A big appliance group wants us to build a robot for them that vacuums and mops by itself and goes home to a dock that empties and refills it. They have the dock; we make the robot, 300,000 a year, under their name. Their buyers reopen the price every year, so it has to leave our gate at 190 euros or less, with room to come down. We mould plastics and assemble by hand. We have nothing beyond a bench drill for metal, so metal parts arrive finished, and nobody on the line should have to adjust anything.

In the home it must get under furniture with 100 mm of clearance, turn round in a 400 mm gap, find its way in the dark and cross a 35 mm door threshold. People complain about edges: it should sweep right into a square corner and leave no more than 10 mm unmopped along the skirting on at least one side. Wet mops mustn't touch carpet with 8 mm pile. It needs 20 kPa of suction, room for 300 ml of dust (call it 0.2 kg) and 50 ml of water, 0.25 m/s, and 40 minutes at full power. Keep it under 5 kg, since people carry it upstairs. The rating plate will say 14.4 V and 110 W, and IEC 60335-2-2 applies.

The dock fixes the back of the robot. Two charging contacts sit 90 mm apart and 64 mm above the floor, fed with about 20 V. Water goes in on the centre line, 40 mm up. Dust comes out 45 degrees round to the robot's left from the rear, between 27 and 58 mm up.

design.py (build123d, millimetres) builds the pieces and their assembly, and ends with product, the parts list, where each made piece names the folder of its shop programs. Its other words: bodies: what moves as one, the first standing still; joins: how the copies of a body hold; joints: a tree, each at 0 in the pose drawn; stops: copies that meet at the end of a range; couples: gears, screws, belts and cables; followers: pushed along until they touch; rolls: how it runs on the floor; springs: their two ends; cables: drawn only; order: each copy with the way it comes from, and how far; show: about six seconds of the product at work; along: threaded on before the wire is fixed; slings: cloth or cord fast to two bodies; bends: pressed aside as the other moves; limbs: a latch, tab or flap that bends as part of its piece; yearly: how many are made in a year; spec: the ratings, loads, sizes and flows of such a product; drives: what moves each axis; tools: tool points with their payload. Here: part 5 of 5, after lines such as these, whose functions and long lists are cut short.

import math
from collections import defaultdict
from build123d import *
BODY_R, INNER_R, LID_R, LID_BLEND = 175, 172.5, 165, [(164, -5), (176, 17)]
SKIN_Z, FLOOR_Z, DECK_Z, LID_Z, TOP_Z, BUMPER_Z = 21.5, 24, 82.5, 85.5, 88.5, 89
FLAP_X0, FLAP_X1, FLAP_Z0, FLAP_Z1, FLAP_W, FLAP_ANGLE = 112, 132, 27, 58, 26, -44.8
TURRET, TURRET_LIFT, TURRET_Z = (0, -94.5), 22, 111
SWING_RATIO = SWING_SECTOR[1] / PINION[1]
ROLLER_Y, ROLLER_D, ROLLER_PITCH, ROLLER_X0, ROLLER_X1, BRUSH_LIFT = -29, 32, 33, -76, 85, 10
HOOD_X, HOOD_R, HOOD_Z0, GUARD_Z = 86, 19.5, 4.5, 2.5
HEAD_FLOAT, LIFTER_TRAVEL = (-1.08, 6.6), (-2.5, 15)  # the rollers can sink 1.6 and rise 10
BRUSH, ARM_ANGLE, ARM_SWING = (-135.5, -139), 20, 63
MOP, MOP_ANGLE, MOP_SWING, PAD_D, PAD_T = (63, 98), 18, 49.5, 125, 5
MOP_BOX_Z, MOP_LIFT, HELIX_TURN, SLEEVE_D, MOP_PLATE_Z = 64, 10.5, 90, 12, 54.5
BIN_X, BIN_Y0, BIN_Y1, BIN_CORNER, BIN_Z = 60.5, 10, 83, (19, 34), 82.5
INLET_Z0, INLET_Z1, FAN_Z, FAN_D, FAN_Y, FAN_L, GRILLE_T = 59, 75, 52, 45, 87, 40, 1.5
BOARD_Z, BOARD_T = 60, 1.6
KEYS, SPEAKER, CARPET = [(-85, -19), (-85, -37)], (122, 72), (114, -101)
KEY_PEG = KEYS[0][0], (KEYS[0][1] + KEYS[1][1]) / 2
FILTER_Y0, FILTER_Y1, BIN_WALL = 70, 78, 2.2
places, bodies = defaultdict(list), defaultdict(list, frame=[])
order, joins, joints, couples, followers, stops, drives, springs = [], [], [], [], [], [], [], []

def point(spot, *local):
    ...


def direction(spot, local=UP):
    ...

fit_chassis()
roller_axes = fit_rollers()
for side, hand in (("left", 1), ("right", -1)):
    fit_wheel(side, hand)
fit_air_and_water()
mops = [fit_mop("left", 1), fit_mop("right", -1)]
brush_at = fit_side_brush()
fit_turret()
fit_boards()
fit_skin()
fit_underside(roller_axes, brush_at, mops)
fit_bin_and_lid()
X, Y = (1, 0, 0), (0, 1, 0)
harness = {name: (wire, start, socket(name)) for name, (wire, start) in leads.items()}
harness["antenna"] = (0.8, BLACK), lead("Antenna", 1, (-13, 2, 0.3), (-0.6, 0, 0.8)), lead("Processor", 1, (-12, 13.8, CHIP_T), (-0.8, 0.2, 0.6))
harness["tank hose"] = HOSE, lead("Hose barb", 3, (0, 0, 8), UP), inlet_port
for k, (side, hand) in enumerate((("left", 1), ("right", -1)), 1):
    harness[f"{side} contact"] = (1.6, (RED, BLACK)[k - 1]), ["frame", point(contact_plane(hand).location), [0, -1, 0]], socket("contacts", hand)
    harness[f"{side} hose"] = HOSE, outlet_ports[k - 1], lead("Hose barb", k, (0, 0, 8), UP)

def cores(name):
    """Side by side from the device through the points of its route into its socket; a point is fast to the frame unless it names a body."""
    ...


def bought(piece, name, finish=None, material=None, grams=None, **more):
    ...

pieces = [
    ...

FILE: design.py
    bought("Refill valve", "push-open water check valve, 12 x 10", "light grey plastic", "ABS", 1.1),
    bought("Hose barb", "hose barb for 2 mm hose", "#e8e4d8 plastic", "ABS", 0.1),
    bought("Vent membrane", "self-adhesive vent membrane, 8 across", "white plastic", "polyester", 0.01),
    bought("Filter", "pleated filter E11 in a foam frame", "#f0f0e8 plastic", "foam", 14),
    bought("Bristle tuft", "nylon bristle tuft, 52 long", "#707070 plastic", "nylon", 0.4, flexible=True),
    bought("Bristle strip", "nylon strip brush with a T root, 161 long", "#c8c8c8 plastic", "nylon", 2.4, flexible=True),
    bought("Battery", "lithium-ion pack 4S2P 18650, 14.4 V 6400 mAh, with protection board and thermistor", "#30343c plastic", "lithium-ion", 450),
    bought("Infrared sensor", "reflective infrared sensor 3.3 V", "black plastic", "PC", 1),
    bought("Infrared receiver", "infrared range and beacon sensor 3.3 V", "black plastic", "PC", 0.6),
    bought("Carpet sensor", "ultrasonic carpet sensor 300 kHz, 3.3 V", "black plastic", "ABS", 3),
    bought("Speaker", "loudspeaker 28 mm, 8 ohm 1 W", "zinc steel", "steel", 6),
    bought("Line laser", "infrared line laser module 3.3 V 5 mW", "brass", "brass", 1.5),
    bought("Camera", "USB camera module with lens and its own regulators, 5 V", "#202028 plastic", "PC", 0.6),
    bought("Plug 2 way", "wire-to-board connector JST PH, 2 way, socket and plug", "#e8e4d8 plastic", "nylon", 0.5),
    bought("Plug 3 way", "wire-to-board connector JST PH, 3 way, socket and plug", "#e8e4d8 plastic", "nylon", 0.7),
    bought("Plug 4 way", "wire-to-board connector JST PH, 4 way, socket and plug", "#e8e4d8 plastic", "nylon", 0.9),
    bought("Plug 5 way", "wire-to-board connector JST PH, 5 way, socket and plug", "#e8e4d8 plastic", "nylon", 1.1),
    bought("Plug 6 way", "wire-to-board connector JST PH, 6 way, socket and plug", "#e8e4d8 plastic", "nylon", 1.3),
    bought("Battery plug", "wire-to-board connector JST XH, 11 way, socket and plug", "#e8e4d8 plastic", "nylon", 3.6),
    bought("Fan plug", "wire-to-board connector JST XH, 6 way, socket and plug", "#e8e4d8 plastic", "nylon", 2),
    bought("Camera plug", "wire-to-board connector Molex Micro-Latch 53253, 5 way, socket and plug", "#e8e4d8 plastic", "nylon", 1.1),
    bought("Processor", "system-on-module Core1106 (RV1106, DDR3L, eMMC, power supply, Wi-Fi), 30 x 30, 112 edge pads, 5 V 2 W", "black plastic", "epoxy", 5),
    bought("Antenna", "self-adhesive Wi-Fi antenna with coaxial lead and U.FL plug", "black plastic", "polyester", 0.6),
    bought("Lamp", "white LED with light guide, 60 mA", "#fff0b0 plastic", "PC", 0.4),
]


MOP_RATE = 270  # this way round the pads are screwed down; a quarter turn back lifts them
CLIMB = 55  # the legs' encoders hold them here: the tip wheels stand ahead of the centre of mass, so the robot sits back on its mops and the caster rises over the step


def cleaning(seconds, **poses):
    turns = {"side brush": 360, "rear roller": -720, "left mop": MOP_RATE, "right mop": -MOP_RATE, "lidar": 360, "fan": 720}
    return {**{name: rate * seconds for name, rate in turns.items()}, **{name.replace("_", " "): value for name, value in poses.items()}}


def mop_lift(turn):
    """The spindles turn back from where they stood, and their rings hold the sleeves still."""
    return {"left mop": 3 * MOP_RATE - turn, "left mop lift": turn, "right mop": turn - 3 * MOP_RATE, "right mop lift": -turn}


product = {
    "name": "Robot vacuum and mop with climbing legs",
    "yearly": 300000,
    "pieces": dict(pieces),
    "bodies": dict(bodies),
    "joins": joins,
    "joints": joints,
    "stops": stops,
    "couples": couples,
    "followers": followers,
    "springs": springs,
    "drives": drives,
    "limbs": [
        *(
            {"name": name, "of": "Keypad-1", "box": [[x - 9, y - 8.5 + 2 * (way > 0), BOARD_Z], [x + 9, y + 8.5 - 2 * (way < 0), LID_Z]], "at": [x, KEY_PEG[1] + 2.5 * way, DECK_Z - 0.5], "axis": [-way, 0, 0], "range": [0, 7]}
            for name, (x, y), way in zip(("power key", "dock key"), KEYS, (1, -1))
        ),
        {"name": "dust flap", "of": "Dust flap-1", "box": [[-FLAP_W, LID_R, FLOOR_Z], [FLAP_W, BODY_R + 1, FLAP_Z1 - 3]], "at": point(places["Dust flap"][0], 0, INNER_R + 0.6, FLAP_Z1 - 3), "axis": direction(places["Dust flap"][0], X), "range": [0, 60]},
        {"name": "bin flap", "of": "Bin flap-1", "box": [[-10, -15, -1], [10, 10.5, 2]], "at": point(places["Bin flap"][0], 0, 10.5, 1), "axis": direction(places["Bin flap"][0], (-1, 0, 0)), "range": [0, 60]},
    ],
    "slings": [["Bellows-1", "frame", "roller head"]],
    "bends": [["Port gasket-1", "Bin flap-1"]],
    "rolls": {"along": [0, -1, 0], "wheels": [["left wheel", "Tyre-1"], ["right wheel", "Tyre-2"], ["caster wheel", "Caster wheel-1"]]},
    "tools": [{"on": "Dust bin-1", "at": [0, (BIN_Y0 + BIN_Y1) / 2, FAN_Z], "payload_kg": 0.2}],
    # Rails on the main board
    #   20 V, 1.5 A from the dock: "left contact" and "right contact", a diode and the CN3704 charger, which runs on the dock alone, joins the pack ahead of
    #   the main switch and reads its thermistor
    #   5 V, 1.2 A: a step-down converter, for the processor (with "antenna"), "lidar", "camera" (with the lamp) and the amplifier of "speaker"
    #   3.3 V, 0.4 A: a step-down converter, for the controller, the encoders, the sensors and, through a low-side switch, "left laser" and "right laser"
    # Motors, each on the cable of its name and a DRV8870 bridge, pulsed to 12 V and limited by its own shunt
    #   1.65 A: both wheels, both mops, roller; 0.5 A: both legs; 0.33 A: side brush; 0.15 A: mop swing, side swing, roller lift, side lift, turret lift
    #   wheels, legs, swings and lifts have Hall encoders on the same cables, and count from a stop that they find at low current; the others report their current
    #   "fan": its own driver behind a 7 A fuse, 5.2 A, with speed input and tacho; "pump": a 0.5 A fuse and a low-side switch; "lidar": its own driver
    # Sensors, each on its own input and the cable of its name: four cliff, two drop, two bumper, wall, dock, carpet
    # Limit: a shunt behind the main switch and the pack's voltage give the total load, and the controller slows the fan to keep it within 110 W
    # Stop: a key, a dropped wheel, a cliff or a tilt makes the controller open all bridges and stop the fan; with the bin out, a Hall switch stops the fan by itself
    "cables": [core for name in harness for core in cores(name)],
    "order": order,
    "show": [
        {"move": cleaning(1.5, roll=90, mop_swing_rotor=-MOP_SWING * SWING_RATIO), "light": True, "seconds": 1.5, "steady": True},
        {"move": cleaning(3, roll=180, mop_swing_rotor=0, side_swing_rotor=ARM_SWING * SWING_RATIO, turret_lift=-TURRET_LIFT), "seconds": 1.5, "steady": True},
        {"move": {"roller lift": LIFTER_TRAVEL[1], "side lift": BRUSH_LIFT, **mop_lift(HELIX_TURN), "turret lift": 0}, "seconds": 0.8},
        {"move": {"left leg": CLIMB, "right leg": CLIMB, "roll": 210}, "seconds": 1},
        {"move": {"left leg": 0, "right leg": 0, "roller lift": 0, "side lift": 0, **mop_lift(0)}, "seconds": 0.8},
        {"move": cleaning(3.7, roll=250, side_swing_rotor=0), "seconds": 0.7},
    ],
    "spec": {
        "grams": 4530,
        "size": [None, None, TURRET_Z],
        "volts": 14.4,
        "watts": 110,
        "flows": [{"of": "air", "bar": 0.2, "in": [0, ROLLER_Y + 8, HOOD_Z0 + 28], "out": [0, FILTER_Y0 - 10, FAN_Z], "bore": 12}],
    },
}
